Hi, our customers who build small packing and assembly machines keep asking for a rodless air cylinder with a load table that runs along its own body, so they don't have to leave room for a rod. It needs 200 mm of stroke, and they want to trim each end inwards by up to 10 mm. It lies flat on a machine bed in a dusty hall, 5 to 60 °C. Figure on 2,000 a year.

Air is 0.1 to 0.8 MPa, with a proof test at 1.2. I need 245 N of air thrust at 0.5 MPa and 393 N at 0.8, the same both ways. At 0.5 MPa it should carry 29 kg up to 200 mm/s, and 5.8 kg at 1,000 mm/s, and stop those loads at the stroke ends without the customer adding anything. Rated moments on the table are 10 N m pitch, 1.2 roll and 3 yaw. Their beds have M5 holes on 410 x 42 mm, their tooling plates bolt on with four M5 screws on 70 x 30 mm, and the hoses have R 1/8 fittings. Both hoses should come in at one end. The controller wants a 24 V DC signal near each end of the stroke, and the customer must be able to shift where it comes. Keep the whole thing within 470 long, 70 wide and 65 high, and under 2.3 kg.

For making it, we have our own saws, lathes, mills, sheet cutting and bending, and an assembly room with a leak test. Outside we can call on foundries, forges, extruders, plastic and rubber moulders, printing bureaus, heat treaters, platers, spring makers and the usual stockists.

# The design

## What the loads ask for

Thrust fixes the bore: 245 N at 0.5 MPa needs 490 mm². A 25 mm bore gives 491 mm²; a 20 mm bore gives 157 N and falls short. With 29 kg on the table, sliding friction at 0.2 takes 57 N, and I allow about 30 N for seals and scrapers. That leaves roughly 158 N, or 5 m/s².

Stopping is harder. At 1,000 mm/s, 5.8 kg carries 2.9 J, and 245 N pushing through 9 mm of braking adds 2.2 J. That is 5.1 J, plus about 0.2 J for the moving carriage.

## Getting the force out of the tube

A magnetic coupling keeps the tube closed, but its magnets must hold the full 393 N against a stop, or the piston breaks away from the table. It also gives the table nothing to resist roll, so guide rods would be needed. A cable over pulleys lengthens both ends, and again the table needs its own guide.

I choose a slotted barrel. A yoke reaches through the slot and joins piston to table rigidly. Its neck is 5 mm thick and 36 mm long, and passes a 6 mm throat. Two 4 mm spring pins, 26 mm apart, tie the yoke's fork to the piston; 393 N over four shear planes is under 100 N each. The neck hangs from a table floor only 2.5 mm thick. Even if the neck took all the roll, half of 1,200 N mm on each side, over 36 × 2.5²/6 = 37.5 mm³, gives 16 MPa. The root has a 2 mm radius because the thrust reverses there every stroke.

The slot makes the barrel a C that air tries to open. At 1.2 MPa, air and the belt's wedging put about 730 N mm on each mm of the 7.5 mm floor: 730 × 6/7.5² = 78 MPa in bending. 6063-T6 yields at about 170.

## Closing a slot that something runs through

A thin flat belt bends easily, but air loads it with 0.8 × 6 = 4.8 N per mm of length over the throat, and thin greased lips can fold and go through. My belt is polyurethane with a wedge section on 55° slopes, 2.2 mm thick at the throat. Its underside completes the bore. Two small hooks hold it up when there is no air.

Between the piston seals the belt dips 7 mm through the fork. A plough at each end of the yoke peels it off, and ramps on the piston lay it back before the seals reach it. Above it, a 0.15 mm spring steel band, held by magnet strips, keeps dust out. It rises 4 mm inside the table, under a guide roller, and rubber scrapers wipe the barrel's top at both table ends.

## Guiding the table without a rail

A steel rail would guide more stiffly, but the brief asks for no accuracy that needs it. Two acetal strips slide on the barrel's milled top. They bear on about 920 mm² together, so 284 N gives 0.31 MPa, and at 200 mm/s that is 0.06 MPa m/s. The light load at full speed comes to the same. I allow 0.1 for greased acetal.

The strips can only push, so split acetal wear rings on the piston, 118 mm apart, hold the table down. The piston is one piece, which keeps both rings in line with the table. The strips are picked by height at assembly to limit the lift to 0.1 mm.

## Stopping at the ends

An air cushion works over the last 15 mm: a brass tube enters a lip seal in the piston, and a needle meters the trapped air. A bought M12 shock absorber, rated 6 J, takes the last 9 mm and keeps 1 mm of its own 10 in reserve. Then a hardened pin in the table meets an M8 stop bolt. About 70% of each pin's foot stands on the table's metal, the rest over its open channel, so the blow misses the plastic end caps.

Absorber and bolt sit in a holder strapped to the barrel's lips. With four M4 screws at 2.5 kN, half of it reaching the lips, and two faces at 0.15 friction, it resists about 1.5 kN. The bolt trims 11.5 mm and still has 10 mm of thread. A squeezed polyurethane ring locks the absorber at any setting.

## Air and signals

Both hoses screw into Rp 1/8 ports in the left cover. One feeds the near chamber; the other feeds the far one through a 5 mm passage in the barrel wall. At 1,000 mm/s the piston moves 0.49 l/s, which is 46 m/s through the narrowest main drilling, 3.7 mm.

Each fork leg carries a rod magnet, and the nearer one trips two bought sensors in a side groove. They are set 15 mm before the stroke's ends and slide to wherever the customer wants them. Their 2.6 mm leads run in the same groove and leave at the left adjuster. Hoses, valves and speed controls belong to the machine.

## Making 2,000 a year

That is some 730 m of barrel profile, enough for a die. The barrel is extruded with a web closing the slot; the land is then milled true and the web milled away. The table is extruded in one with its yoke, which is milled back to the middle. The covers are sawn from one profile in 6061-T6 and milled to two hands. The piston is turned, then its waist and ramps are milled.

Belt clamps, ploughs, bearing strips and end caps are each wanted 4,000 times a year, so they are moulded in acetal, with draft. Lip seals are moulded nitrile. Plates are laser cut, and the holders are milled from flat bar. Absorbers, stop bolts, magnets, O-rings, plugs and screws are bought.

## Building and servicing

Magnet strips and sensors go on the barrel first. The piston gets its rings and seals, the belt is laid in the fork, and the piston is pinned beneath it. This carriage is pushed into the barrel while a hook through the slot draws the belt ahead. Covers follow, then belt clamps, bearing strips, dust band, roller, table ends, top plates and adjusters.

The dust band, scrapers and bearing strips can be reached from outside. The belt and piston seals need a cover off.

## Check against the brief

- Stroke 200 mm, trim 10 mm: met; 11.5 mm of trim.
- Thrust: met as pressure times area, 245 and 393 N, equal both ways. At 0.1 MPa it is 49 N, and seals and scrapers leave about 19 N of that. Running the empty table there is to be tested, with lighter seal lips if it sticks; 29 kg won't move.
- 29 kg at 200 mm/s: met on bearing load, 0.06 of 0.1 MPa m/s, and absorber, 0.6 + 2.2 = 2.8 J of 6, with the load centred, as 4 mm sideways uses up the 1.2 N m of roll; strip life is to be tested. Yaw isn't shown: 2.8 J / 9 mm × 8 mm = 2.5 N m of the 3 holds only for an even braking force, so this load too waits for the centred absorber.
- 5.8 kg at 1,000 mm/s: missed on yaw as drawn, and to be tested once absorber and stop are centred. The absorber takes about 5.3 J of its 6 at 0.5 MPa, but braking exceeds the yaw rating, as the next line shows. At 0.8 MPa the sum is 6.6 J, so speed or load must come down unless the air cushion proves to take the rest, also at 10 mm of trim, which leaves it only 5 mm.
- Moments: to be tested in mid stroke, missed at the stroke ends. I estimate about 50 MPa at the neck in pitch. Resting on the stop bolt at 0.8 MPa already puts 393 × 26 mm = 10 N m of pitch and 393 × 8 mm = 3 N m of yaw on the table. Braking the light load from 1,000 mm/s puts 5.3 J / 9 mm × 8 mm = 4.7 N m of yaw on it. Nothing of the rating is left for the payload there. Before release absorber and stop must share one axis on the table's middle line, with metal across its open channel to strike on. That takes a stop that fits round the absorber and trims with it, which is still to be worked out. Yoke and guide must be reworked for 10 + 10 = 20 N m of pitch, which may cost height.
- Proof at 1.2 MPa, 5 to 60 °C, and dust: to be tested. The barrel has margin; the belt has little. I estimate that it lifts up to 0.35 mm into the slot, which is all I allow. If it lifts further, it needs a thicker or stiffer section.
- Size: met, 424 × 62 × 56 mm of 470 × 70 × 65. Tooling longer than the table clears the adjusters by only 0.5 mm; what strip wear and tilt leave of that is still to be worked out.
- Mass: met, about 2.0 kg of 2.3.
- Bed holes on 410 × 42 mm, table holes M5 on 70 × 30 mm, both Rp 1/8 ports at one end: met.
- Movable 24 V DC signals: the sensors slide, but that the magnet trips them from 7.5 mm away is to be checked against their trip level.

The lock plate is also highly stressed, at an estimated 620 MPa, and depends on its hardening, so it is cut from 42CrMo4 quenched and tempered, which yields at about 900. The model still lacks the shared middle axis for absorber and stop, the metal across the table's channel, and the reworked yoke and guide.

design.py (build123d, millimetres) builds the pieces and their assembly, and ends with product, the parts list, where each made piece names the folder of its shop programs. Its other words: bodies: what moves as one, the first standing still; joins: how the copies of a body hold; joints: a tree, each at 0 in the pose drawn; holds_by: the pair that keeps a setting, or hand, or load; flexible: thin and springy; stops: copies that meet at the end of a range; followers: pushed along until they touch; order: each copy with the way it comes from, and how far; show: about six seconds of the product at work; stands: false if it is held, hung or bolted down; mounted: what a wall, door or bench holds; comes_out: pulls right out; bends: pressed aside as the other moves; carries: the load of its use; yearly: how many are made in a year; spec: the ratings, loads, sizes and flows of such a product; drives: what moves each axis; tools: tool points with their payload; harnesses: wires and cables with their ends, holds and runs, cut to length. Part 1 of 2:

FILE: design.py
"""Slotted rodless air cylinder, 25 mm bore and 200 mm stroke, with two stroke adjusters and two position switches."""

from math import cos, pi, radians, sin, sqrt, tan

from build123d import *


# Main sizes. In the pieces x runs along the barrel, which lies along y in the product; heights (_Z) count from the base.
BORE, STROKE, AXIS_Z = 25, 200, 21.5
CROWN_Z = AXIS_Z + BORE / 2
TABLE_AT = -32  # from mid stroke
RATED_MPA, PEAK_MPA, PAYLOAD_KG = 0.5, 0.8, 29
PITCH_NM, ROLL_NM, YAW_NM = 10, 1.2, 3
PLAY = 0.05  # between machined faces
LOOSE = 0.2  # a side, between extruded or moulded faces
END_PLAY = 0.6  # of strips that lie between two faces
SQUEEZE = 0.35  # of clamped rubber
LEAD_IN = 0.4
DIE_RADIUS = 0.4  # corners of the extrusions
DRILL_POINT, JIG_DRILL_POINT = 140, 118

# Threads as (diameter, pitch), and their clearance holes
M2, M3, M4, M5 = (2, 0.4), (3, 0.5), (4, 0.7), (5, 0.8)
NEEDLE_THREAD, STOP_THREAD, ABSORBER_THREAD = (5, 0.5), (8, 1), (12, 1)
PORT_THREAD, SMALL_PORT_THREAD = (9.728, 0.907), (7.723, 0.907)
PIPE_TAP_DRILLS = {PORT_THREAD: 8.5, SMALL_PORT_THREAD: 6.55}
M2_CLEAR, M3_CLEAR, M4_CLEAR = 2.2, 3.4, 4.5
M4_SINK_D, M4_SINK_DEPTH = 8, 4.5
TAP_RUN_OUT = 2.5  # pitches of core hole under a blind thread
REAM_STOCK, REAM_RUN_OUT = 0.2, 0.6

# Barrel
BARREL_LENGTH, BARREL_WIDTH, BARREL_BOTTOM_Z, BARREL_TOP_Z = 364, 46, 1.5, 39
LAND_Y, LAND_BEVEL = 17.5, 1.5  # the table slides on the top land; the bevels limit its side play
SHOULDER_Z = BARREL_TOP_Z - LAND_BEVEL
LIP_Z, RECESS_Z, RECESS_SLOPE, GROOVE_DEPTH = 35, 28, 2, 2.5  # the adjusters grip the lip over this recess
SUPPORT_GROOVE_Z, SUPPORT_GROOVE_WIDTH = 6, 2
SWITCH_MOUTH, SWITCH_LIP = 3.4, 1.2
SWITCH_FLOOR_Y, SWITCH_ROOM_Z = 18, (16, 24.5)
SLOT_WIDTH, SLOT_WEB = 7, 1.6  # the web closes the slot until it is milled
STRIP_Y, STRIP_WIDTH, STRIP_HEIGHT = 5.45, 1.5, 2  # rubber magnets under the dust band
STRIP_Z = BARREL_TOP_Z - LOOSE - STRIP_HEIGHT
PASSAGE_Y, PASSAGE_Z, PASSAGE_D = 14, 8, 5
COVER_SCREWS = [(-11, 34), (11, 34), (0, 5)]
COVER_SCREW_LENGTH, COVER_SCREW_DEPTH = 35, 11
MOUTH_D, MOUTH_ANGLE = 27, 20  # the bore's lead-in, wider than the piston seals' lips
MOUTH_LENGTH = (MOUTH_D - BORE) / 2 / tan(radians(MOUTH_ANGLE))

# Seal belt and its seat, with heights from the bore's axis
BELT_WIDTH, SEAT_ANGLE, THROAT_WIDTH, THROAT_TOP = 10, 55, 6, 15.1  # a steep seat, so that the lips are too thick at their roots to fold into the throat
BELT_FEATHER = 0.05  # the lips' edges, drawn free, into the bore that they lie on
CORE_WIDTH, BELT_TOP = 3.2, 15.6
HOOK_ROOT, HOOK_THICKNESS, HOOK_PLAY, HOOK_CATCH = 13.9, 0.4, 0.1, 0.25
BELT_LENGTH, BELT_SLOT = 410, 6.4  # its tension is set in the slots
BELT_FLAT, BELT_RADIUS, BELT_ANGLE, BELT_DIP = 16, 35, 12, 7
BELT_EDGE = sqrt(BORE ** 2 - BELT_WIDTH ** 2) / 2
BELT_SEAT = BELT_EDGE + (BELT_WIDTH - THROAT_WIDTH) / 2 * tan(radians(SEAT_ANGLE))

# Dust band
BAND_WIDTH = 13
BAND_THICKNESS, BAND_LENGTH, BAND_SLOT = 0.15, 388, 5.4  # its slack is set in the slots
BAND_FLAT, BAND_RADIUS, BAND_ANGLE, BAND_LIFT = 20, 40, 11, 4

# End covers: x counts from the face on the barrel, so the block lies at negative x
COVER_LENGTH, COVER_WIDTH, COVER_HEIGHT, COVER_RADIUS, COVER_CHAMFER = 30, 54, 40, 1, 1
MOUNT_X, MOUNT_PITCH, MOUNT_D, MOUNT_SINK_D, MOUNT_SINK_DEPTH = -23, 42, 5.6, 9, 5.5  # for M5 cap screws
PLATE_RECESS_WIDTH, TROUGH_WIDTH, TROUGH_Z = 27, 12, 32.95
SPIGOT_D, SPIGOT_LENGTH = 24.7, 7.2
GASKET, GASKET_X, GASKET_GROOVE_D, GASKET_GROOVE_WIDTH = (21, 2.5), 4.5, 21.2, 3.2  # a thick cord, which follows the belt as air presses that into the slot
GALLERY_D, DUCT_D, DUCT_DEPTH = 5, 4, 21
PORT_X, PORT_Z, FAR_PORT_X, FAR_PORT_Z, PORT_DEPTH = -14, 29.5, -10, 9, 7.5  # fittings of 14 across flats turn clear of each other, the bed and the needle
PORT_SLOPE = 20  # of the drilling from the upper port to the axis
BOTTOM_PORT_X, SMALL_PORT_DEPTH = -19, 6.5
BALL_D, BALL_Z, BALL_SEAT_D, BALL_SEAT_DEPTH, RISER_D = 4, 2.6, 3.94, 4.5, 3.7
PASSAGE_RING, RING_SEAT_D, RING_SEAT_DEPTH = (5, 1.5), 8.2, 1.2
BYPASS_Y, BYPASS_D = 7.5, 2
NEEDLE_X, NEEDLE_BORE_D, NEEDLE_BORE_DEPTH = -4.8, 6, 10.5
NEEDLE_THREAD_DEPTH, NEEDLE_ROOM_DEPTH, NEEDLE_SEAT_D = 18, 21.5, 2.5
KEEPER_D, KEEPER_LENGTH, KEEPER_SUNK, KEEPER_DEPTH, KEEPER_DROP = 2, 10, 0.3, 2, 2.8  # a pin across the needle's bore keeps it in
GLAND_MOUTH_D, GLAND_MOUTH_DEPTH, GLAND_LEAD_IN = 6.8, 3.4, 0.3  # the needle's O-ring passes that pin's hole untouched
BAND_SCREW_X, BELT_SCREW_X, BAND_SCREW_DEPTH = -7, -16, 7
PLUG_LENGTH, SMALL_PLUG_LENGTH, PLUG_SUNK = 6, 4.8, 0.2

# Top plate and belt clamp
PLATE_THICKNESS, PLATE_BEND_RADIUS, PLATE_GAP = 0.8, 0.8, 0.2
PLATE_RELIEF_WIDTH, PLATE_RELIEF_DEPTH = 1, 2.4
PLATE_Z = BARREL_TOP_Z + BAND_THICKNESS
BELT_CLAMP_LENGTH, BELT_SCREW_LENGTH, M3_HEAD_D = 21, 10, 6.72
BAND_SCREW_LENGTH, THIN_HEAD_D, THIN_HEAD_HEIGHT = 12, 6, 0.8

# Cushion tube and needle
TUBE_D, TUBE_SEAT_D, TUBE_SEAT_DEPTH, TUBE_SHANK, TUBE_GRIP = 8, 7, 7, 6, 0.04
TUBE_REACH, TUBE_NOSE_LENGTH, TUBE_NOSE_D = 20, 1.5, 6.8
NEEDLE_SUNK, NEEDLE_HEAD_D, NEEDLE_HEAD_LENGTH = 5, 5.9, 4.5
NEEDLE_RING, NEEDLE_RING_AT, NEEDLE_GROOVE_D, NEEDLE_GROOVE_WIDTH = (4.2, 1), 2.75, 4.4, 1.5
NEEDLE_THREAD_END, NEEDLE_STEM_D, NEEDLE_STEM_END, NEEDLE_TIP_D, NEEDLE_LENGTH = 11.5, 3, 15, 1.4, 19
NEEDLE_SLOT_WIDTH, NEEDLE_SLOT_DEPTH = 1, 1.2
NEEDLE_SEAT_AT = NEEDLE_ROOM_DEPTH + (NEEDLE_THREAD[0] - NEEDLE_THREAD[1] - NEEDLE_SEAT_D) / 2 / tan(radians(DRILL_POINT / 2))
NEEDLE_SEALS_AT = NEEDLE_STEM_END + (NEEDLE_LENGTH - NEEDLE_STEM_END) * (NEEDLE_STEM_D - NEEDLE_SEAT_D) / (NEEDLE_STEM_D - NEEDLE_TIP_D)
NEEDLE_SHUT = NEEDLE_SEAT_AT - NEEDLE_SEALS_AT - NEEDLE_SUNK  # travel from where it is set
NEEDLE_OPEN = KEEPER_DEPTH + KEEPER_D / 2 - NEEDLE_SUNK  # five turns from shut

# Table with its yoke: x counts from its middle
TABLE_LENGTH, TABLE_WIDTH, TABLE_BOTTOM_Z, TABLE_TOP_Z, TABLE_CHAMFER = 100, 43, 40, 56, 0.8
LOAD_PITCH, LOAD_DEPTH = (70, 30), 9
CHANNEL_WIDTH, CHANNEL_FLOOR_Z = 13.6, 42.5
LID_WIDTH, LID_THICKNESS, LID_Z, LID_GROOVE = 15.6, 0.5, 54.3, (16, 0.7)
YOKE_LENGTH, NECK_WIDTH, WINDOW_RADIUS = 36, 5, 5.5
NECK_RADIUS = 2  # at the neck's root, where the thrust enters the table
FORK_D, FORK_WIDTH, FORK_GAP, FORK_DROP = 23.8, 21, 10.6, 7
FORK_EAVES, FORK_ROOF, FORK_ROOF_WIDTH = 6, 9.1, 7.4  # over the axis
PIN_X, PIN_DROP, PIN_D, PIN_LENGTH = 13, 2, 4, 20
MAGNET_D, MAGNET_LENGTH, MAGNET_POCKET = 4, 10, (14.5, 4.1)  # rods with their poles along the barrel
EAR_X, EAR_WIDTH, EAR_SPAN, EAR_HEIGHT, EAR_THICKNESS = 27.5, 7, 23.6, 1.5, 2  # the separators' ears
EAR_SCREW_Y, EAR_SCREW_LENGTH, EAR_SCREW_DEPTH, M2_HEAD_D = 8.8, 6, 5, 4.48
KEY_Y, KEY_WIDTH, KEY_DEPTH = 15, 6, 2  # the bearing strips' milled seats
SIDE_GROOVE_Y, SIDE_GROOVE_WIDTH, SIDE_FLOAT = 19.8, 1.4, 0.5  # the side scrapers float, and carry no load
BEARING_LIP, BEARING_PLAY = 0.8, 0.15  # the lands spread by 0.2 at full pressure
GREASE_POCKETS, GREASE_POCKET_PITCH, GREASE_POCKET_D, GREASE_POCKET_DEPTH = 8, 12, 3, 0.6  # in the strips' soles
SEPARATOR_END, BLADE_WIDTH, BLADE_PLAY, DRAFT = 35, 3, 0.3, 1
ROLLER_Z, SHAFT_SINK_D, SHAFT_SINK_DEPTH, SHAFT_HEAD_D, SHAFT_HEAD_HEIGHT = 48.5, 8, 3.5, 7, 3
SHAFT_SOCKET, SHAFT_SOCKET_DEPTH = 3, 2
SHAFT_D, SHAFT_LENGTH, SHAFT_THREAD_LENGTH, SHAFT_RELIEF_D, SHAFT_RELIEF = 5, 25, 8, 3, 1.5
ROLLER_D, ROLLER_LENGTH, ROLLER_BORE = 10.6, 13, 5.1

# The table's ends
CAP_THICKNESS, CAP_BOTTOM_Z = 5.5, 39.4
CAP_POCKETS = [(0, 47.6, 4, 13.4), (0, 53.4, 11, 2.4), *[(y, z, 8.4, 2.8) for y in (-15.7, 15.7) for z in (42.2, 53.1)]]  # y, z, width, height
CAP_POCKET_DEPTH = 2.8
STOPPER_THICKNESS, STOPPER_BOTTOM_Z, STOPPER_INSET, SHEET_RADIUS = 2.5, 41, 0.2, 1
END_SCREW_Y, END_SCREW_LENGTH, END_SCREW_DEPTH = 18, 16, 9.2  # the heads pass the lock nuts' corners
STRIKE_Y, STRIKE_Z, STRIKE_D, STRIKE_PROUD = 8, 47.5, 7, 0.5  # in line with the stop bolt and the absorber
STRIKE_BODY_D, STRIKE_PLAY = 8.2, 0.3
SCRAPER_LENGTH, SCRAPER_ROOT, SCRAPER_TOP_Z = 36, 1.5, 42.2
SCRAPER_LIP, SCRAPER_WIPE = 0.7, 0.2  # the lip is drawn free, into what it wipes
STOPPER_X = TABLE_LENGTH / 2 + CAP_THICKNESS
STRIKE_X = STOPPER_X + STOPPER_THICKNESS + STRIKE_PROUD

# Piston: x counts from its middle, grooves are (start, width, diameter)
PISTON_D, PISTON_NOSE, NOSE_D = 24, 74, 20
WAIST_LENGTH, WAIST_WIDTH, WAIST_TOP = YOKE_LENGTH + END_PLAY, FORK_GAP - 2 * PLAY, 2.5
GREASE_GROOVES = [(28, 3, 22), (36, 3, 22)]
RING_GROOVE, SEAL_GROOVE, CUSHION_GROOVE = (56, 6, 22), (65, 6, 17), (68.5, 3.5, 13)
POCKET_D, POCKET_DEPTH = 9.5, 22
RAMP_X = BELT_FLAT + BELT_RADIUS * tan(radians(BELT_ANGLE / 2))
RAMP_HEIGHT = BORE / 2 - BELT_DIP - PLAY  # of the crown over the axis, at RAMP_X
CROWN_RADIUS, GUTTER_RADIUS, GUTTER_Y = 7, 2, 5
GUTTER_RIM = sqrt((CROWN_RADIUS + GUTTER_RADIUS) ** 2 - GUTTER_Y ** 2) - CROWN_RADIUS  # over the crown
RING_D, RING_WIDTH, RING_SPLIT, RING_LEAD_IN = BORE - 2 * PLAY, 5.8, 2, 1
# Seal sections as (along, radius); the lips are drawn free, into what they press on
PISTON_SEAL = [(0, 8.5), (0, 11.9), (0.4, 12.3), (2.7, 12.3), (4.2, 13), (4.9, 12.7), (4.9, 12), (2.9, 10.9), (2.6, 10.5), (2.9, 10.1), (5.3, 9.8), (5.3, 8.3), (4.2, 8.3), (3, 8.5)]
CUSHION_SEAL = [(0, 4.3), (0, 6.3), (2.6, 6.85), (3.2, 6.85), (3.2, 5.9), (1.6, 5.5), (1.6, 5.1), (3.2, 4.8), (3.2, 4), (2.6, 3.7), (1.4, 4.2)]

# Stroke adjusters
HOLDER_LENGTH, HOLDER_WIDTH, HOLDER_TOP_Z, HOLDER_GAP, HOLDER_CHAMFER = 20, 62, 55.5, 0.6, 0.6
HEEL_Y, SKIRT_Y, SKIRT_Z = 28, 29.5, 32
HOLDER_SCREW_PITCH, HOLDER_SCREW_LENGTH = (10, 51), 20
CLAMP_WIDTH, CLAMP_THICKNESS, CLAMP_OFFSET = 8, 4, 0.3
LOCK_WIDTH, LOCK_THICKNESS, LOCK_BOTTOM_Z = 47, 3, 41.5
LOCK_EYE_D, ABSORBER_CLEAR = 14.6, 12.2
LOCK_RING_D, LOCK_RING_BORE, LOCK_RING_LENGTH, LOCK_SEAT_DEPTH = 14, 11.8, 3.4, 3
LOCK_SCREW_Y, LOCK_SCREW_LENGTH, STOP_CLEAR = 19, 12, 8.6
STOP_LENGTH, NUT_FLATS, NUT_HEIGHT = 25, 12, 3  # at the full trim of 11.5 the bolt keeps 10 of thread
ABSORBER_LENGTH, ABSORBER_STROKE, ABSORBER_RESERVE, ABSORBER_FLATS, ABSORBER_FLAT_LENGTH = 50, 10, 1, 11, 3  # trade size 1210
ROD_D, ROD_LENGTH, ABSORBER_JOULES = 3, 20, 6
HOLDER_X = (BARREL_LENGTH - HOLDER_LENGTH) / 2
LOCK_X = (BARREL_LENGTH + LOCK_THICKNESS) / 2
STOP_X = STROKE / 2 + STRIKE_X
ABSORBER_X = STOP_X + ABSORBER_RESERVE

# Position switches
SWITCH_X, SWITCH_LENGTH, SWITCH_SCREW_X, LEAD_D = 85, 25, 10, 2.6
SWITCH_HEIGHT, SWITCH_DEPTH, SWITCH_TONGUE, SWITCH_SCREW_LENGTH = 3.1, 4.8, 1.4, 3
SWITCH_NUT_LENGTH, SWITCH_NUT_WIDTH, SWITCH_NUT_THICKNESS = 5, 5.2, 2
CLIP_LENGTH, CLIP_BARB, CLIP_BORE, CLIP_MOUTH = 6, 0.5, 2.4, 1.4
CLIPS_X, LEAD_BEND, LEAD_TAIL, LEAD_LENGTHS = (-134, -160), 10, 14.5, (36.5, 233)  # the leads leave the groove at the left adjuster
SWITCH_ROOM = BARREL_WIDTH / 2 - SWITCH_LIP - SWITCH_FLOOR_Y

ON_BASE = (Align.CENTER, Align.CENTER, Align.MIN)
HANGING = (Align.CENTER, Align.CENTER, Align.MAX)
SIDES = (-1, 1)


def facing(point, way):
    """A place at point whose z axis looks that way."""
    return Plane(origin=point, z_dir=way, x_dir=(1, 0, 0) if way[2] else (0, 0, 1)).location


def core_d(thread):
    """The tap drill."""
    return PIPE_TAP_DRILLS.get(thread, round(thread[0] - thread[1], 1))


def point_length(d, angle=DRILL_POINT):
    return d / 2 / tan(radians(angle / 2))


def strip(width, low, high, at=0, mode=Mode.ADD):
    """In a sketch: a rectangle between two heights."""
    with Locations((at, (low + high) / 2)):
        Rectangle(width, high - low, mode=mode)


def outline(points, mode=Mode.ADD):
    """In a sketch: a polygon through the points, whichever way round they run."""
    area = sum(a[0] * b[1] - b[0] * a[1] for a, b in zip(points, points[1:] + points[:1]))
    Polygon(*(points if area > 0 else points[::-1]), align=None, mode=mode)


def both_sides(points):
    """The right half of an outline, and its mirror image."""
    return points + [(-y, z) for y, z in reversed(points)]


def hole(point, way, d, depth, pointed=False, lead_in=0, angle=DRILL_POINT):
    """In a part: a hole from point, with a flat floor or a drill's point."""
    with Locations(facing(point, way)):
        Cylinder(d / 2, depth, align=ON_BASE, mode=Mode.SUBTRACT)
        if lead_in:
            Cone(d / 2 + lead_in, d / 2, lead_in, align=ON_BASE, mode=Mode.SUBTRACT)
        if pointed:
            with Locations((0, 0, depth)):
                Cone(d / 2, 0, point_length(d, angle), align=ON_BASE, mode=Mode.SUBTRACT)


def tapped_hole(point, way, thread, depth):
    """In a part: a blind thread over its core hole."""
    hole(point, way, core_d(thread), depth + TAP_RUN_OUT * thread[1], pointed=True)
    hole(point, way, thread[0], depth)


def reamed_hole(point, way, d, depth, lead_in):
    """In a part: a reamed seat over its drilled pilot."""
    hole(point, way, d - REAM_STOCK, depth + REAM_RUN_OUT, pointed=True)
    hole(point, way, d, depth, lead_in=lead_in)


def hex_socket(top, flats, depth):
    """In a part: a key's socket, down from the height top."""
    with BuildSketch(Plane.XY.offset(top)) as socket:
        RegularPolygon(flats / 2, 6, major_radius=False)
    extrude(socket.sketch, -depth, mode=Mode.SUBTRACT)


def bow_corners(length, flat, radius, angle, rise):
    """The corners (x, z) of a band that leaves its seat by rise where the table stands."""
    near = flat + radius * tan(radians(angle / 2))
    far = near + abs(rise) / tan(radians(angle))
    return [(-length / 2, 0), (TABLE_AT - far, 0), (TABLE_AT - near, rise), (TABLE_AT + near, rise), (TABLE_AT + far, 0), (length / 2, 0)]


def bow(length, flat, radius, angle, rise):
    """The line of such a band. The bow is elastic, and travels with the table."""
    with BuildLine(Plane.XZ) as line:
        FilletPolyline(*bow_corners(length, flat, radius, angle, rise), radius=radius)
    return line.wire()


# Barrel and bands

def belt_seat():
    """The slot's right flank about the bore's axis: a slope that runs out in the bore, the throat, and the ledge for the belt's hooks."""
    throat, slot = THROAT_WIDTH / 2, SLOT_WIDTH / 2
    return [(BELT_WIDTH / 2, 0), (BELT_WIDTH / 2, BELT_EDGE), (throat, BELT_SEAT), (throat, THROAT_TOP),
            (slot, THROAT_TOP + slot - throat), (slot, BARREL_TOP_Z - SLOT_WEB - AXIS_Z)]


def barrel_section(stock=0):
    """Cylinder tube, its bore drawn to size. It has stock on the land and its bevels, which are milled true to the bore."""
    side, top = BARREL_WIDTH / 2, BARREL_TOP_Z + stock
    floor = side - GROOVE_DEPTH
    with BuildSketch() as section:
        outline(both_sides([(side, BARREL_BOTTOM_Z), (side, RECESS_Z - RECESS_SLOPE), (floor, RECESS_Z), (floor, LIP_Z), (side, LIP_Z),
                            (side, SHOULDER_Z), (LAND_Y + LAND_BEVEL + stock, SHOULDER_Z), (LAND_Y, top)]))
        with Locations([(s * side, SUPPORT_GROOVE_Z) for s in SIDES]):
            Rectangle(2 * GROOVE_DEPTH, SUPPORT_GROOVE_WIDTH, mode=Mode.SUBTRACT)
        with Locations([(s * side, AXIS_Z) for s in SIDES]):
            Rectangle(2 * GROOVE_DEPTH, SWITCH_MOUTH, mode=Mode.SUBTRACT)
        for s in SIDES:
            strip(SWITCH_ROOM, *SWITCH_ROOM_Z, at=s * (SWITCH_FLOOR_Y + SWITCH_ROOM / 2), mode=Mode.SUBTRACT)
        fillet(section.vertices(), DIE_RADIUS)
        for s in SIDES:
            strip(STRIP_WIDTH + LOOSE, STRIP_Z, top, at=s * STRIP_Y, mode=Mode.SUBTRACT)
        with Locations([(s * PASSAGE_Y, PASSAGE_Z) for s in SIDES]):
            Circle(PASSAGE_D / 2, mode=Mode.SUBTRACT)
        with Locations((0, AXIS_Z)):
            Circle(BORE / 2, mode=Mode.SUBTRACT)
            outline(both_sides(belt_seat()), Mode.SUBTRACT)
    return section.sketch


def make_barrel():
    with BuildPart() as barrel:
        extrude(Plane.YZ * barrel_section(), BARREL_LENGTH / 2, both=True)
        with Locations((0, 0, BARREL_TOP_Z)):
            Box(BARREL_LENGTH, SLOT_WIDTH, SLOT_WEB, align=HANGING, mode=Mode.SUBTRACT)
        for s in SIDES:
            end, inward = s * BARREL_LENGTH / 2, (-s, 0, 0)
            with Locations(facing((end, 0, AXIS_Z), inward)):
                Cone(MOUTH_D / 2, BORE - MOUTH_D / 2, 2 * MOUTH_LENGTH, align=ON_BASE, mode=Mode.SUBTRACT)
            with Locations((end, 0, AXIS_Z)):  # the throat's lead-in for the belt's hooks
                Box(SLOT_WIDTH / sqrt(2), SLOT_WIDTH / sqrt(2), BORE, rotation=(0, 0, 45), align=ON_BASE, mode=Mode.SUBTRACT)
            for y, z in COVER_SCREWS:
                tapped_hole((end, y, z), inward, M4, COVER_SCREW_DEPTH)
    return barrel.part


def belt_section():
    """About the bore's crown. The underside completes the bore, air presses the feathered lips on their seat, the core spans
    the throat, and two hooks, which bend into their slits to pass it, hold the belt up without air."""
    leg, barb = THROAT_WIDTH / 2 - HOOK_PLAY, THROAT_WIDTH / 2 + HOOK_CATCH
    slit = leg - HOOK_THICKNESS - CORE_WIDTH / 2
    with BuildSketch() as section:
        with Locations((0, -BORE / 2)):
            outline(both_sides([(BELT_WIDTH / 2, 0), (BELT_WIDTH / 2, BELT_EDGE + BELT_FEATHER), (leg, BELT_SEAT + HOOK_PLAY * tan(radians(SEAT_ANGLE))),
                                (leg, THROAT_TOP - HOOK_PLAY), (barb, THROAT_TOP + HOOK_CATCH), (leg, BELT_TOP)]))
            Circle(BORE / 2, mode=Mode.SUBTRACT)
            with Locations([(s * (CORE_WIDTH + slit) / 2, BELT_TOP) for s in SIDES]):
                SlotOverall(2 * (BELT_TOP - HOOK_ROOT), slit, rotation=90, mode=Mode.SUBTRACT)
    return section.sketch


def belt_slots(taken_up=0):
    """Their places along the belt; they lie further out by what the bow takes up when it is straight."""
    return [s * (BARREL_LENGTH / 2 - x + taken_up / 2) for s in SIDES for x in (BAND_SCREW_X, BELT_SCREW_X)]


def belt_along(line, slots):
    with BuildPart() as belt:
        sweep(Plane.YZ.offset(line.bounding_box().min.X) * belt_section(), line)
        with BuildSketch():
            with Locations([(x, 0) for x in slots]):
                SlotOverall(BELT_SLOT, M3_CLEAR)
        extrude(amount=BELT_DIP, both=True, mode=Mode.SUBTRACT)
    return belt.part


def make_seal_belt():
    """A straight extrusion, as the carriage bows it."""
    return belt_along(bow(BELT_LENGTH, BELT_FLAT, BELT_RADIUS, BELT_ANGLE, -BELT_DIP), belt_slots())


def make_dust_band():
    with BuildPart() as band:
        with BuildSketch(Plane.YZ.offset(-BAND_LENGTH / 2)):
            Rectangle(BAND_WIDTH, BAND_THICKNESS)
        sweep(path=bow(BAND_LENGTH, BAND_FLAT, BAND_RADIUS, BAND_ANGLE, BAND_LIFT))
        with BuildSketch():
            with Locations([(s * (BARREL_LENGTH / 2 - BAND_SCREW_X), 0) for s in SIDES]):
                SlotOverall(BAND_SLOT, M3_CLEAR)
        extrude(amount=BAND_THICKNESS, both=True, mode=Mode.SUBTRACT)
    return band.part


# End covers

def cover_section():
    with BuildSketch() as section:
        strip(COVER_WIDTH, 0, COVER_HEIGHT)
        fillet(section.vertices(), COVER_RADIUS)
        strip(PLATE_RECESS_WIDTH, BARREL_TOP_Z, COVER_HEIGHT, mode=Mode.SUBTRACT)
        strip(TROUGH_WIDTH, TROUGH_Z, COVER_HEIGHT, mode=Mode.SUBTRACT)
        with Locations((0, AXIS_Z)):
            Circle(BORE / 2)  # the belt's bed carries the bore's curve on
    return section.sketch


def cross_gallery(side):
    """Start, way and length of the drilling from the side port's floor past the axis and the riser, whichever lies further."""
    slope, start, end = radians(PORT_SLOPE), COVER_WIDTH / 2 - PORT_DEPTH, PASSAGE_Y + DUCT_D / 2 if side > 0 else 0
    return (PORT_X, side * start, AXIS_Z + start * tan(slope)), (0, -side * cos(slope), -sin(slope)), (start + end) / cos(slope)


def riser_height(side):
    return AXIS_Z - side * PASSAGE_Y * tan(radians(PORT_SLOPE))


def keeper_mouth(side):
    """In the joint face."""
    return 0, side * (COVER_WIDTH / 2 - KEEPER_DEPTH), AXIS_Z - KEEPER_DROP


def end_cover(side):
    """Ports and needle lie on that side in y. The passage at -y joins this cover's chamber, the one at +y the other chamber."""
    outward, inward, up, down = (-1, 0, 0), (1, 0, 0), (0, 0, 1), (0, 0, -1)
    port_y, across = side * COVER_WIDTH / 2, (0, -side, 0)
    with BuildPart() as cover:
        extrude(Plane.YZ * cover_section(), -COVER_LENGTH)
        with Locations([(-COVER_LENGTH, s * COVER_WIDTH / 2) for s in SIDES]):
            Box(COVER_CHAMFER * sqrt(2), COVER_CHAMFER * sqrt(2), COVER_HEIGHT, rotation=(0, 0, 45), align=ON_BASE, mode=Mode.SUBTRACT)

        # Spigot with the gasket's groove
        with BuildSketch(Plane.XY.offset(AXIS_Z)):
            outline([(0, 0), (SPIGOT_LENGTH, 0), (SPIGOT_LENGTH, SPIGOT_D / 2 - LEAD_IN), (SPIGOT_LENGTH - LEAD_IN, SPIGOT_D / 2), (0, SPIGOT_D / 2)])
            strip(GASKET_GROOVE_WIDTH, GASKET_GROOVE_D / 2, BORE, at=GASKET_X, mode=Mode.SUBTRACT)
        revolve(axis=Axis((0, 0, AXIS_Z), inward))

        # Fastening
        for y, z in COVER_SCREWS:
            hole((-COVER_LENGTH, y, z), inward, M4_CLEAR, COVER_LENGTH)
            hole((-COVER_LENGTH, y, z), inward, M4_SINK_D, M4_SINK_DEPTH)
        with Locations([(MOUNT_X, s * MOUNT_PITCH / 2, COVER_HEIGHT) for s in SIDES]):
            CounterBoreHole(MOUNT_D / 2, MOUNT_SINK_D / 2, MOUNT_SINK_DEPTH)
        for x in (BAND_SCREW_X, BELT_SCREW_X):
            tapped_hole((x, 0, CROWN_Z), down, M3, BAND_SCREW_DEPTH)

        # Main gallery: from the end and side ports to the cushion tube
        hole((-COVER_LENGTH, 0, AXIS_Z), inward, GALLERY_D, COVER_LENGTH + SPIGOT_LENGTH)
        tapped_hole((-COVER_LENGTH, 0, AXIS_Z), inward, SMALL_PORT_THREAD, SMALL_PORT_DEPTH)
        reamed_hole((SPIGOT_LENGTH, 0, AXIS_Z), outward, TUBE_SEAT_D, TUBE_SEAT_DEPTH, LEAD_IN / 2)
        tapped_hole((PORT_X, port_y, PORT_Z), across, PORT_THREAD, PORT_DEPTH)
        start, way, length = cross_gallery(side)
        hole(start, way, DUCT_D, length, pointed=True, angle=JIG_DRILL_POINT)

        # Cushion bypass, past the needle into the main gallery
        needle = (NEEDLE_X, port_y, AXIS_Z)
        hole(needle, across, GLAND_MOUTH_D, GLAND_MOUTH_DEPTH)
        reamed_hole((NEEDLE_X, port_y - side * GLAND_MOUTH_DEPTH, AXIS_Z), across, NEEDLE_BORE_D, NEEDLE_BORE_DEPTH - GLAND_MOUTH_DEPTH, GLAND_LEAD_IN)
        hole(needle, across, NEEDLE_THREAD[0], NEEDLE_THREAD_DEPTH)
        hole(needle, across, core_d(NEEDLE_THREAD), NEEDLE_ROOM_DEPTH, pointed=True)
        hole(needle, across, NEEDLE_SEAT_D, COVER_WIDTH / 2)
        hole((SPIGOT_LENGTH, side * BYPASS_Y, AXIS_Z), outward, BYPASS_D, SPIGOT_LENGTH - NEEDLE_X)
        hole(keeper_mouth(side), outward, KEEPER_D, KEEPER_LENGTH + KEEPER_SUNK, pointed=True)

        # Ducts to the barrel's passages
        for s in SIDES:
            hole((0, s * PASSAGE_Y, PASSAGE_Z), outward, RING_SEAT_D, RING_SEAT_DEPTH)
            hole((0, s * PASSAGE_Y, PASSAGE_Z), outward, DUCT_D, DUCT_DEPTH, pointed=True)
        hole((PORT_X, -PASSAGE_Y, 0), up, RISER_D, riser_height(side), pointed=True)
        hole((PORT_X, -PASSAGE_Y, 0), up, BALL_SEAT_D, BALL_SEAT_DEPTH, lead_in=LEAD_IN)
        tapped_hole((BOTTOM_PORT_X, PASSAGE_Y, 0), up, SMALL_PORT_THREAD, SMALL_PORT_DEPTH)
        if side > 0:
            tapped_hole((FAR_PORT_X, port_y, FAR_PORT_Z), across, PORT_THREAD, PORT_DEPTH)
            hole((FAR_PORT_X, port_y, FAR_PORT_Z), across, GALLERY_D, port_y - PASSAGE_Y, pointed=True)
    return cover.part


def make_left_cover():
    return end_cover(1)


def make_right_cover():
    return end_cover(-1)


def tube_profile():
    """(radius, z) from the nose to the tail; the shoulder lies at z = 0."""
    shank = (TUBE_SEAT_D + TUBE_GRIP) / 2
    return [(TUBE_NOSE_D / 2, TUBE_REACH), (TUBE_D / 2, TUBE_REACH - TUBE_NOSE_LENGTH), (TUBE_D / 2, 0), (shank, 0),
            (shank, 2 * LEAD_IN - TUBE_SHANK), (shank - LEAD_IN, -TUBE_SHANK)]


def make_cushion_tube():
    with BuildPart() as tube:
        with BuildSketch(Plane.XZ):
            outline([(0, TUBE_REACH), *tube_profile(), (0, -TUBE_SHANK)])
        revolve(axis=Axis.Z)
        Hole(GALLERY_D / 2)
    return tube.part


def needle_profile():
    """(radius, z) from the tip to the slotted end at z = 0."""
    stem, thread, head = NEEDLE_STEM_D / 2, NEEDLE_THREAD[0] / 2, NEEDLE_HEAD_D / 2
    return [(NEEDLE_TIP_D / 2, NEEDLE_LENGTH), (stem, NEEDLE_STEM_END), (stem, NEEDLE_THREAD_END), (thread - LEAD_IN, NEEDLE_THREAD_END),
            (thread, NEEDLE_THREAD_END - LEAD_IN), (thread, NEEDLE_HEAD_LENGTH), (head, NEEDLE_HEAD_LENGTH), (head, 0)]


def make_cushion_needle():
    with BuildPart() as needle:
        with BuildSketch(Plane.XZ):
            outline([(0, NEEDLE_LENGTH), *needle_profile(), (0, 0)])
            # The O-ring's groove and the thread's relief
            with Locations([(NEEDLE_GROOVE_D, z) for z in (NEEDLE_RING_AT, NEEDLE_HEAD_LENGTH + NEEDLE_GROOVE_WIDTH / 2)]):
                Rectangle(NEEDLE_GROOVE_D, NEEDLE_GROOVE_WIDTH, mode=Mode.SUBTRACT)
        revolve(axis=Axis.Z)
        Box(NEEDLE_BORE_D, NEEDLE_SLOT_WIDTH, NEEDLE_SLOT_DEPTH, align=ON_BASE, mode=Mode.SUBTRACT)
    return needle.part


def belt_clamp_channel():
    """Lower than the belt, which it squeezes."""
    with BuildSketch() as channel:
        outline(both_sides([(BELT_WIDTH / 2 + PLAY, TROUGH_Z), (SLOT_WIDTH / 2, AXIS_Z + BELT_TOP - SQUEEZE)]))
    return channel.sketch


def make_belt_clamp():
    with BuildPart() as clamp:
        with BuildSketch(Plane.XY.offset(TROUGH_Z)):
            with Locations((-BELT_CLAMP_LENGTH / 2 - LOOSE, 0)):
                Rectangle(BELT_CLAMP_LENGTH, TROUGH_WIDTH - 2 * LOOSE)
        extrude(amount=BARREL_TOP_Z - TROUGH_Z, taper=DRAFT)
        extrude(Plane.YZ * belt_clamp_channel(), -COVER_LENGTH, mode=Mode.SUBTRACT)
        with Locations((BAND_SCREW_X, 0, BARREL_TOP_Z)):
            Hole(M3_CLEAR / 2)
        with Locations((BELT_SCREW_X, 0, BARREL_TOP_Z)):
            CounterSinkHole(M3_CLEAR / 2, M3_HEAD_D / 2, counter_sink_angle=90)
    return clamp.part


def make_top_plate():
    """Clamps the dust band's end; its tab closes the trough."""
    tab, top = TROUGH_WIDTH - 2 * PLATE_GAP, PLATE_Z + PLATE_THICKNESS
    outer, inner, foot = -COVER_LENGTH, PLATE_THICKNESS - COVER_LENGTH, CROWN_Z + PLATE_GAP
    with BuildPart() as plate:
        with BuildSketch(Plane.XY.offset(PLATE_Z)):
            with Locations((-(COVER_LENGTH + PLATE_GAP) / 2, 0)):
                RectangleRounded(COVER_LENGTH - PLATE_GAP, PLATE_RECESS_WIDTH - 2 * PLATE_GAP, SHEET_RADIUS)
            with Locations((outer, 0)):
                Rectangle(2 * PLATE_RELIEF_DEPTH, tab + 2 * PLATE_RELIEF_WIDTH, mode=Mode.SUBTRACT)
            with Locations((BAND_SCREW_X, 0)):
                Circle(M3_CLEAR / 2, mode=Mode.SUBTRACT)
        extrude(amount=PLATE_THICKNESS)
        with BuildSketch(Plane.XZ) as fold:
            root = outer + PLATE_RELIEF_DEPTH
            outline([(outer, foot), (inner, foot), (inner, PLATE_Z), (root, PLATE_Z), (root, top), (outer, top)])
            fillet(fold.vertices().sort_by_distance((outer, top, 0))[0], PLATE_BEND_RADIUS + PLATE_THICKNESS)
            fillet(fold.vertices().sort_by_distance((inner, PLATE_Z, 0))[0], PLATE_BEND_RADIUS)
        extrude(amount=tab / 2, both=True)
    return plate.part


# Table

def table_outline(bottom):
    side = TABLE_WIDTH / 2
    return both_sides([(side, bottom), (side, TABLE_TOP_Z - TABLE_CHAMFER), (side - TABLE_CHAMFER, TABLE_TOP_Z)])


def table_section(stock=0):
    """The extrusion has stock between the fork's legs, which are milled true to the bearing strips' seats."""
    neck_root = (0, TABLE_BOTTOM_Z)
    with BuildSketch() as section:
        with Locations((0, AXIS_Z)):
            Circle(FORK_D / 2)
        strip(FORK_WIDTH, AXIS_Z - FORK_DROP, TABLE_BOTTOM_Z, mode=Mode.INTERSECT)
        strip(NECK_WIDTH, AXIS_Z, TABLE_BOTTOM_Z)
        outline(both_sides([(FORK_GAP / 2 - LEAD_IN, AXIS_Z + FORK_EAVES), (FORK_ROOF_WIDTH / 2, AXIS_Z + FORK_ROOF)]), Mode.SUBTRACT)
        outline(table_outline(TABLE_BOTTOM_Z))
        strip(CHANNEL_WIDTH, CHANNEL_FLOOR_Z, TABLE_TOP_Z, mode=Mode.SUBTRACT)
        corners = section.vertices().filter_by(lambda v: v.Y < STRIKE_Z and abs(v.Y - AXIS_Z - FORK_EAVES) > PLAY)
        fillet(corners.sort_by_distance(neck_root)[2:], DIE_RADIUS)
        fillet(section.vertices().sort_by_distance(neck_root)[:2], NECK_RADIUS)
        strip(FORK_GAP - 2 * stock, 0, AXIS_Z + FORK_EAVES, mode=Mode.SUBTRACT)
        strip(LID_GROOVE[0], LID_Z, LID_Z + LID_GROOVE[1], mode=Mode.SUBTRACT)
        for s in SIDES:
            strip(SIDE_GROOVE_WIDTH, TABLE_BOTTOM_Z, TABLE_BOTTOM_Z + KEY_DEPTH, at=s * SIDE_GROOVE_Y, mode=Mode.SUBTRACT)
    return section.sketch


def make_table():
    with BuildPart() as table:
        extrude(Plane.YZ * table_section(), TABLE_LENGTH / 2, both=True)

        # The yoke stays in the middle; windows beside it let the dust band up
        beyond_yoke = [(s * (YOKE_LENGTH + TABLE_LENGTH) / 2, 0) for s in SIDES]
        with Locations(beyond_yoke):
            Box(TABLE_LENGTH, BORE, TABLE_BOTTOM_Z, align=ON_BASE, mode=Mode.SUBTRACT)
        with BuildSketch(Plane.XY.offset(TABLE_BOTTOM_Z)):
            with Locations(beyond_yoke):
                RectangleRounded(TABLE_LENGTH, CHANNEL_WIDTH, WINDOW_RADIUS)
        extrude(amount=BAND_LIFT, mode=Mode.SUBTRACT)
        with Locations([(s * EAR_X, 0, TABLE_BOTTOM_Z) for s in SIDES]):
            Box(EAR_WIDTH, 2 * KEY_Y, EAR_HEIGHT, align=ON_BASE, mode=Mode.SUBTRACT)
        with Locations([(0, s * KEY_Y, TABLE_BOTTOM_Z) for s in SIDES]):
            Box(TABLE_LENGTH, KEY_WIDTH, KEY_DEPTH, align=ON_BASE, mode=Mode.SUBTRACT)

        for s in SIDES:
            for t in SIDES:
                tapped_hole((s * LOAD_PITCH[0] / 2, t * LOAD_PITCH[1] / 2, TABLE_TOP_Z), (0, 0, -1), M5, LOAD_DEPTH)
                tapped_hole((s * TABLE_LENGTH / 2, t * END_SCREW_Y, STRIKE_Z), (-s, 0, 0), M3, END_SCREW_DEPTH)
                tapped_hole((s * EAR_X, t * EAR_SCREW_Y, TABLE_BOTTOM_Z + EAR_HEIGHT), (0, 0, 1), M2, EAR_SCREW_DEPTH)
            hole((s * PIN_X, -FORK_WIDTH / 2, AXIS_Z - PIN_DROP), (0, 1, 0), PIN_D, FORK_WIDTH, lead_in=LEAD_IN)
            with BuildSketch(Plane(origin=(0, s * FORK_WIDTH / 2, AXIS_Z), x_dir=(1, 0, 0), z_dir=(0, -s, 0))):
                SlotOverall(*MAGNET_POCKET)
            extrude(amount=MAGNET_D, mode=Mode.SUBTRACT)

        # The roller's shaft goes in at the front and screws into the back
        hole((0, -TABLE_WIDTH / 2, ROLLER_Z), (0, 1, 0), SHAFT_SINK_D, SHAFT_SINK_DEPTH)
        hole((0, -TABLE_WIDTH / 2, ROLLER_Z), (0, 1, 0), SHAFT_D, TABLE_WIDTH / 2)
        hole((0, TABLE_WIDTH / 2, ROLLER_Z), (0, -1, 0), M4[0], TABLE_WIDTH / 2)
    return table.part


def make_table_cover():
    with BuildPart() as cover:
        with BuildSketch():
            RectangleRounded(TABLE_LENGTH - END_PLAY, LID_WIDTH, DIE_RADIUS)
        extrude(amount=LID_THICKNESS)
    return cover.part


def make_bearing_strip():
    """Its back bears in the table's seat, its greased sole on the land; the lip runs beside the land's bevel."""
    # Strips come in heights 0.05 apart, picked so that the table lifts 0.1 at most before the wear rings hold it; the middle one is drawn
    inner, outer = (KEY_Y + s * (KEY_WIDTH / 2 - BEARING_PLAY) for s in SIDES)
    sole, flange, back = BARREL_TOP_Z, TABLE_BOTTOM_Z - BEARING_PLAY, TABLE_BOTTOM_Z + KEY_DEPTH
    corner, edge = LAND_Y + BEARING_PLAY, LAND_Y + LAND_BEVEL
    with BuildPart() as bearing:
        with BuildSketch(Plane.YZ):
            outline([(inner, sole), (corner, sole), (corner + BEARING_LIP, sole - BEARING_LIP), (edge, sole - BEARING_LIP),
                     (edge, flange), (outer, flange), (outer - PLAY, back), (inner + PLAY, back), (inner, flange)])
        extrude(amount=(TABLE_LENGTH - END_PLAY) / 2, both=True)
        chamfer(bearing.edges().filter_by(Axis.Y).group_by(Axis.Z)[-1], 2 * LEAD_IN)
        with Locations((0, KEY_Y, sole)), GridLocations(GREASE_POCKET_PITCH, 0, GREASE_POCKETS, 1):
            Cone(GREASE_POCKET_D / 2, GREASE_POCKET_D / 2 - GREASE_POCKET_DEPTH, GREASE_POCKET_DEPTH, align=ON_BASE, mode=Mode.SUBTRACT)
    return bearing.part


def side_scraper_section():
    inner, outer = (SIDE_GROOVE_Y + s * (SIDE_GROOVE_WIDTH / 2 - LOOSE) for s in SIDES)
    top, tip, flare = TABLE_BOTTOM_Z + KEY_DEPTH - SIDE_FLOAT, SHOULDER_Z + PLAY, SIDE_GROOVE_WIDTH / 2
    with BuildSketch() as section:
        outline([(inner, top), (inner, BARREL_TOP_Z), (inner + flare, tip), (outer + flare, tip), (outer, BARREL_TOP_Z), (outer, top)])
    return section.sketch


def make_side_scraper():
    with BuildPart() as scraper:
        extrude(Plane.YZ * side_scraper_section(), (TABLE_LENGTH - END_PLAY) / 2, both=True)
    return scraper.part


def make_separator():
    """A plough: its blade runs on the belt's core and peels it out of the slot, its back lifts the dust band. Its ears are screwed to the table."""
    start = YOKE_LENGTH / 2 + LOOSE
    crest_x, crest_z = BAND_FLAT + BAND_RADIUS * tan(radians(BAND_ANGLE / 2)), BARREL_TOP_Z + BAND_LIFT - PLAY
    keel_z, sole = AXIS_Z + BELT_TOP - BELT_DIP + BLADE_PLAY, TABLE_BOTTOM_Z + EAR_HEIGHT - EAR_THICKNESS
    with BuildPart() as separator:
        with BuildSketch(Plane.XY.offset(TABLE_BOTTOM_Z)) as back:
            with Locations(((start + SEPARATOR_END) / 2, 0)):
                Rectangle(SEPARATOR_END - start, BAND_WIDTH)
            fillet(back.vertices().group_by(Axis.X)[0], WINDOW_RADIUS)
        extrude(amount=BAND_LIFT, taper=DRAFT)
        with BuildSketch(Plane.XY.offset(TABLE_BOTTOM_Z)):
            with Locations(((start + LEAD_IN + SEPARATOR_END) / 2, 0)):
                Rectangle(SEPARATOR_END - start - LEAD_IN, BLADE_WIDTH)
        extrude(amount=AXIS_Z - TABLE_BOTTOM_Z, taper=DRAFT)
        with BuildSketch(Plane.XZ) as ramps:
            tip = SEPARATOR_END + 1
            outline([(0, keel_z), (RAMP_X, keel_z), (tip, keel_z + (tip - RAMP_X) * tan(radians(BELT_ANGLE))),
                     (tip, crest_z - (tip - crest_x) * tan(radians(BAND_ANGLE))), (crest_x, crest_z), (0, crest_z)])
            fillet(ramps.vertices().sort_by_distance((crest_x, crest_z, 0))[0], BAND_RADIUS)
            fillet(ramps.vertices().sort_by_distance((RAMP_X, keel_z, 0))[0], BELT_RADIUS)
        extrude(amount=BAND_WIDTH, both=True, mode=Mode.INTERSECT)
        with BuildSketch(Plane.XY.offset(sole)):
            with Locations((EAR_X, 0)):
                RectangleRounded(EAR_WIDTH - LOOSE, EAR_SPAN, SHEET_RADIUS)
        extrude(amount=EAR_THICKNESS)
        for s in SIDES:
            hole((EAR_X, s * EAR_SCREW_Y, sole), (0, 0, 1), M2_CLEAR, EAR_THICKNESS, lead_in=(M2_HEAD_D - M2_CLEAR) / 2)
    return separator.part


def make_guide_roller():
    with BuildPart() as roller:
        Cylinder(ROLLER_D / 2, ROLLER_LENGTH)
        Hole(ROLLER_BORE / 2)
    return roller.part


def shaft_profile():
    """(radius, z) from the threaded tip to the top of the head; the shoulder lies at z = 0."""
    thread, journal, head, top = M4[0] / 2, (SHAFT_D - PLAY) / 2, SHAFT_HEAD_D / 2, SHAFT_LENGTH + SHAFT_HEAD_HEIGHT
    return [(SHAFT_RELIEF_D / 2, -SHAFT_THREAD_LENGTH), (thread, thread - SHAFT_RELIEF_D / 2 - SHAFT_THREAD_LENGTH), (thread, 0), (journal, 0),
            (journal, SHAFT_LENGTH), (head, SHAFT_LENGTH), (head, top - LEAD_IN), (head - LEAD_IN, top)]


def make_roller_shaft():
    top = SHAFT_LENGTH + SHAFT_HEAD_HEIGHT
    with BuildPart() as shaft:
        with BuildSketch(Plane.XZ):
            outline([(0, -SHAFT_THREAD_LENGTH), *shaft_profile(), (0, top)])
            strip(SHAFT_RELIEF_D, -SHAFT_RELIEF, 0, at=SHAFT_RELIEF_D, mode=Mode.SUBTRACT)
        revolve(axis=Axis.Z)
        hole((0, 0, top), (0, 0, -1), SHAFT_SOCKET - 2 * PLAY, SHAFT_SOCKET_DEPTH + LEAD_IN, pointed=True)
        hex_socket(top, SHAFT_SOCKET, SHAFT_SOCKET_DEPTH)
    return shaft.part


def make_end_cap():
    """Stands on the table's end at x = 0; its sole lays the dust band down."""
    with BuildPart() as cap:
        with BuildSketch(Plane.YZ):
            outline(table_outline(CAP_BOTTOM_Z))
        extrude(amount=CAP_THICKNESS, taper=DRAFT)
        with BuildSketch(Plane.YZ):
            for y, z, width, height in CAP_POCKETS:
                with Locations((y, z)):
                    RectangleRounded(width, height, SHEET_RADIUS)
        extrude(amount=CAP_POCKET_DEPTH, taper=DRAFT, mode=Mode.SUBTRACT)
        flare = CAP_THICKNESS * tan(radians(DRAFT))
        for y, d in ((STRIKE_Y, STRIKE_BODY_D + STRIKE_PLAY), (END_SCREW_Y, M3_CLEAR)):
            with Locations([facing((0, s * y, STRIKE_Z), (1, 0, 0)) for s in SIDES]):
                Cone(d / 2 + flare, d / 2, CAP_THICKNESS, align=ON_BASE, mode=Mode.SUBTRACT)
        with BuildSketch(Plane.YZ.offset(CAP_THICKNESS)):
            strip(SCRAPER_LENGTH, BARREL_TOP_Z, SCRAPER_TOP_Z)
        extrude(amount=SQUEEZE - SCRAPER_ROOT, mode=Mode.SUBTRACT)
    return cap.part


def end_scraper_section():
    """Along the barrel from the stopper's back: the root is squeezed behind it, the lip reaches out under it."""
    heel, lip, tip = BARREL_TOP_Z + 0.5, STOPPER_THICKNESS, BARREL_TOP_Z - SCRAPER_WIPE
    with BuildSketch() as section:
        outline([(-SCRAPER_ROOT, SCRAPER_TOP_Z), (0, SCRAPER_TOP_Z), (0, STOPPER_BOTTOM_Z), (SCRAPER_LIP, STOPPER_BOTTOM_Z),
                 (lip, tip + SCRAPER_LIP), (lip - SCRAPER_LIP, tip), (0, heel), (-SCRAPER_ROOT, heel)])
    return section.sketch


def make_end_scraper():
    with BuildPart() as scraper:
        extrude(Plane.YZ * end_scraper_section(), SCRAPER_LENGTH / 2, both=True)
    return scraper.part


def stopper_blank():
    with BuildSketch() as blank:
        strip(TABLE_WIDTH, STOPPER_BOTTOM_Z, TABLE_TOP_Z - STOPPER_INSET)
        fillet(blank.vertices(), SHEET_RADIUS)
        for y, d in ((STRIKE_Y, STRIKE_D + STRIKE_PLAY), (END_SCREW_Y, M3_CLEAR)):
            with Locations([(s * y, STRIKE_Z) for s in SIDES]):
                Circle(d / 2, mode=Mode.SUBTRACT)
    return blank.sketch


def make_stopper():
    with BuildPart() as stopper:
        extrude(Plane.YZ * stopper_blank(), STOPPER_THICKNESS)
    return stopper.part


def strike_profile():
    """(radius, z) from the foot, which bears on the table's metal, to the striking face."""
    body, nose, top = STRIKE_BODY_D / 2, STRIKE_D / 2, STRIKE_X - TABLE_LENGTH / 2
    return [(0, 0), (body - LEAD_IN, 0), (body, LEAD_IN), (body, CAP_THICKNESS), (nose, CAP_THICKNESS), (nose, top - LEAD_IN), (nose - LEAD_IN, top), (0, top)]


def make_strike_pin():
    with BuildPart() as pin:
        with BuildSketch(Plane.XZ):
            outline(strike_profile())
        revolve(axis=Axis.Z)
    return pin.part


# Piston

def ramp_plane():
    """Square to the right ramp, with its origin on the crown."""
    return Plane(origin=(RAMP_X, 0, RAMP_HEIGHT), x_dir=(0, 1, 0), z_dir=(cos(radians(BELT_ANGLE)), 0, sin(radians(BELT_ANGLE))))

def ramp_section():
    """The belt's channel: the crown bears under the core, and the lips run free over two gutters."""
    with BuildSketch() as section:
        outline([(0, -CROWN_RADIUS), *both_sides([(GUTTER_Y, GUTTER_RIM), (BORE / 2, GUTTER_RIM), (BORE / 2, BORE / 2)])])
        with Locations([(s * GUTTER_Y, GUTTER_RIM) for s in SIDES]):
            Circle(GUTTER_RADIUS)
        with Locations((0, -CROWN_RADIUS)):
            Circle(CROWN_RADIUS, mode=Mode.SUBTRACT)
    return section.sketch


def piston_profile():
    """(radius, x) from a nose to the middle, without the grooves."""
    nose, body = NOSE_D / 2, PISTON_D / 2
    return [(nose - 2 * LEAD_IN, PISTON_NOSE), (nose, PISTON_NOSE - 4 * LEAD_IN), (nose, SEAL_GROOVE[0]), (body - LEAD_IN, SEAL_GROOVE[0]),
            (body, SEAL_GROOVE[0] - LEAD_IN), (body, 0)]


def make_piston():
    """Both heads are one piece, so that the two pins hold the wear rings in line with the table."""
    with BuildPart() as piston:
        with BuildSketch():
            outline([(PISTON_NOSE, 0), *[(x, r) for r, x in piston_profile()], (0, 0)])
            for start, width, d in (*GREASE_GROOVES, RING_GROOVE, SEAL_GROOVE):
                strip(width, d / 2, BORE, at=start + width / 2, mode=Mode.SUBTRACT)
            start, width, d = CUSHION_GROOVE
            strip(width, 0, d / 2, at=start + width / 2, mode=Mode.SUBTRACT)
        revolve(axis=Axis.X)
        hole((PISTON_NOSE, 0, 0), (-1, 0, 0), POCKET_D, POCKET_DEPTH, pointed=True, lead_in=LEAD_IN)

        # Waist for the fork, and the ramp that lays the belt back into the slot
        with BuildSketch(Plane.YZ):
            Rectangle(BORE, BORE)
            strip(WAIST_WIDTH, -BORE, WAIST_TOP, mode=Mode.SUBTRACT)
        extrude(amount=WAIST_LENGTH / 2, mode=Mode.SUBTRACT)
        extrude(ramp_plane().offset(-GUTTER_RADIUS) * ramp_section(), PISTON_NOSE, mode=Mode.SUBTRACT)
        hole((PIN_X, -WAIST_WIDTH / 2, -PIN_DROP), (0, 1, 0), PIN_D, WAIST_WIDTH, lead_in=LEAD_IN)
        mirror(about=Plane.YZ)
    return piston.part


def wear_ring_profile():
    """(radius, x) of the tread with its two lead-ins."""
    tread, half = RING_D / 2, RING_WIDTH / 2
    return [(tread - LEAD_IN, half), (tread, half - RING_LEAD_IN), (tread, RING_LEAD_IN - half), (tread - LEAD_IN, -half)]


def make_wear_ring():
    """Holds the table down, and presses the belt home."""
    with BuildPart() as ring:
        with BuildSketch():
            outline([*[(x, r) for r, x in wear_ring_profile()], *[(s * RING_WIDTH / 2, RING_GROOVE[2] / 2) for s in SIDES]])
        revolve(axis=Axis.X)
        Box(RING_WIDTH, RING_SPLIT, BORE, align=HANGING, mode=Mode.SUBTRACT)
    return ring.part


def lip_seal(section):
    with BuildPart() as seal:
        with BuildSketch():
            outline(section)
        revolve(axis=Axis.X)
    return seal.part


def make_piston_seal():
    return lip_seal(PISTON_SEAL)


def make_cushion_seal():
    return lip_seal(CUSHION_SEAL)


# Stroke adjusters

def holder_section():
    side, roof = HOLDER_WIDTH / 2, BARREL_TOP_Z + HOLDER_GAP
    with BuildSketch() as section:
        outline(both_sides([(LAND_Y, roof), (LAND_Y + LAND_BEVEL + HOLDER_GAP, SHOULDER_Z), (HEEL_Y, SHOULDER_Z), (HEEL_Y, LIP_Z), (SKIRT_Y, LIP_Z),
                            (SKIRT_Y, SKIRT_Z), (side, SKIRT_Z), (side, HOLDER_TOP_Z - HOLDER_CHAMFER), (side - HOLDER_CHAMFER, HOLDER_TOP_Z)]))
    return section.sketch


def make_holder():
    with BuildPart() as holder:
        extrude(Plane.YZ * holder_section(), HOLDER_LENGTH / 2, both=True)
        for y, thread in ((STRIKE_Y, ABSORBER_THREAD), (-STRIKE_Y, STOP_THREAD), (LOCK_SCREW_Y, M4), (-LOCK_SCREW_Y, M4)):
            hole((-HOLDER_LENGTH / 2, y, STRIKE_Z), (1, 0, 0), thread[0], HOLDER_LENGTH)
        for s in SIDES:  # a lock ring's seat in each face, so that one holder serves both ends
            hole((s * HOLDER_LENGTH / 2, STRIKE_Y, STRIKE_Z), (-s, 0, 0), LOCK_RING_D, LOCK_SEAT_DEPTH)
        with Locations((0, 0, HOLDER_TOP_Z)), GridLocations(*HOLDER_SCREW_PITCH, 2, 2):
            CounterBoreHole(M4_CLEAR / 2, M4_SINK_D / 2, M4_SINK_DEPTH)
    return holder.part


def make_holder_clamp():
    """A strap: its heel rests on the holder, its toe is drawn up under the barrel's lip."""
    with BuildPart() as clamp:
        with Locations((0, -CLAMP_OFFSET)):
            Box(HOLDER_LENGTH - 1, CLAMP_WIDTH, CLAMP_THICKNESS, align=HANGING)
        with GridLocations(HOLDER_SCREW_PITCH[0], 0, 2, 1):
            Hole(M4[0] / 2)
    return clamp.part


def lock_plate_blank(absorber_hole):
    with BuildSketch() as blank:
        strip(LOCK_WIDTH, LOCK_BOTTOM_Z, HOLDER_TOP_Z)
        with Locations((STRIKE_Y, STRIKE_Z)):
            Circle(LOCK_EYE_D / 2)
        fillet(blank.vertices(), SHEET_RADIUS)
        for y, d in ((STRIKE_Y, absorber_hole), (-STRIKE_Y, STOP_CLEAR), (LOCK_SCREW_Y, M4_CLEAR), (-LOCK_SCREW_Y, M4_CLEAR)):
            with Locations((y, STRIKE_Z)):
                Circle(d / 2, mode=Mode.SUBTRACT)
    return blank.sketch


def make_lock_plate():
    """A gland plate: its two screws draw it flat onto the holder, and so squeeze the lock ring."""
    with BuildPart() as plate:
        extrude(Plane.YZ * lock_plate_blank(ABSORBER_CLEAR), LOCK_THICKNESS / 2, both=True)
    return plate.part


def make_lock_ring():
    """Shut in by its seat and the lock plate, it swells into the absorber's thread, fills 70% of its grooves and grips it at any setting.
    It is drawn free, into the plate and the thread."""
    with BuildPart() as ring:
        with BuildSketch(Plane.YZ):
            Circle(LOCK_RING_D / 2)
            Circle(LOCK_RING_BORE / 2, mode=Mode.SUBTRACT)
        extrude(amount=LOCK_RING_LENGTH / 2, both=True)
    return ring.part


# Switch fittings: z counts outward from the groove's floor

def switch_nut_section():
    """Its boss rides in the groove's mouth, and its legs, either side of the switch's tongue, keep it there."""
    side, boss = SWITCH_NUT_WIDTH / 2, SWITCH_HEIGHT / 2
    with BuildSketch() as section:
        outline(both_sides([(side, LEAD_IN), (side, SWITCH_ROOM), (boss, SWITCH_ROOM), (boss, SWITCH_DEPTH)]))
        strip(SWITCH_MOUTH, 0, SWITCH_ROOM - SWITCH_NUT_THICKNESS, mode=Mode.SUBTRACT)
    return section.sketch


def make_switch_nut():
    """Bears behind the groove's lips; its set screw presses the switch's tongue on the floor."""
    with BuildPart() as nut:
        extrude(Plane.YZ * switch_nut_section(), SWITCH_NUT_LENGTH / 2, both=True)
        hole((0, 0, SWITCH_DEPTH), (0, 0, -1), M2[0], SWITCH_DEPTH)
    return nut.part


def make_lead_clip():
    """Grips a lead, and is pushed through the groove's mouth until its barbs spring out."""
    neck, barb, shoulder = (SWITCH_MOUTH + SQUEEZE) / 2, SWITCH_MOUTH / 2 + CLIP_BARB, SWITCH_ROOM + SQUEEZE
    with BuildPart() as clip:
        with BuildSketch(Plane.YZ):
            outline(both_sides([(SWITCH_HEIGHT / 2, 0), (barb, 2 * CLIP_BARB), (barb, shoulder), (neck, shoulder), (neck, SWITCH_DEPTH)]))
            with Locations((0, SWITCH_ROOM / 2)):
                Circle(CLIP_BORE / 2, mode=Mode.SUBTRACT)
            strip(CLIP_MOUTH, 0, SWITCH_ROOM / 2, mode=Mode.SUBTRACT)
        extrude(amount=CLIP_LENGTH / 2, both=True)
    return clip.part
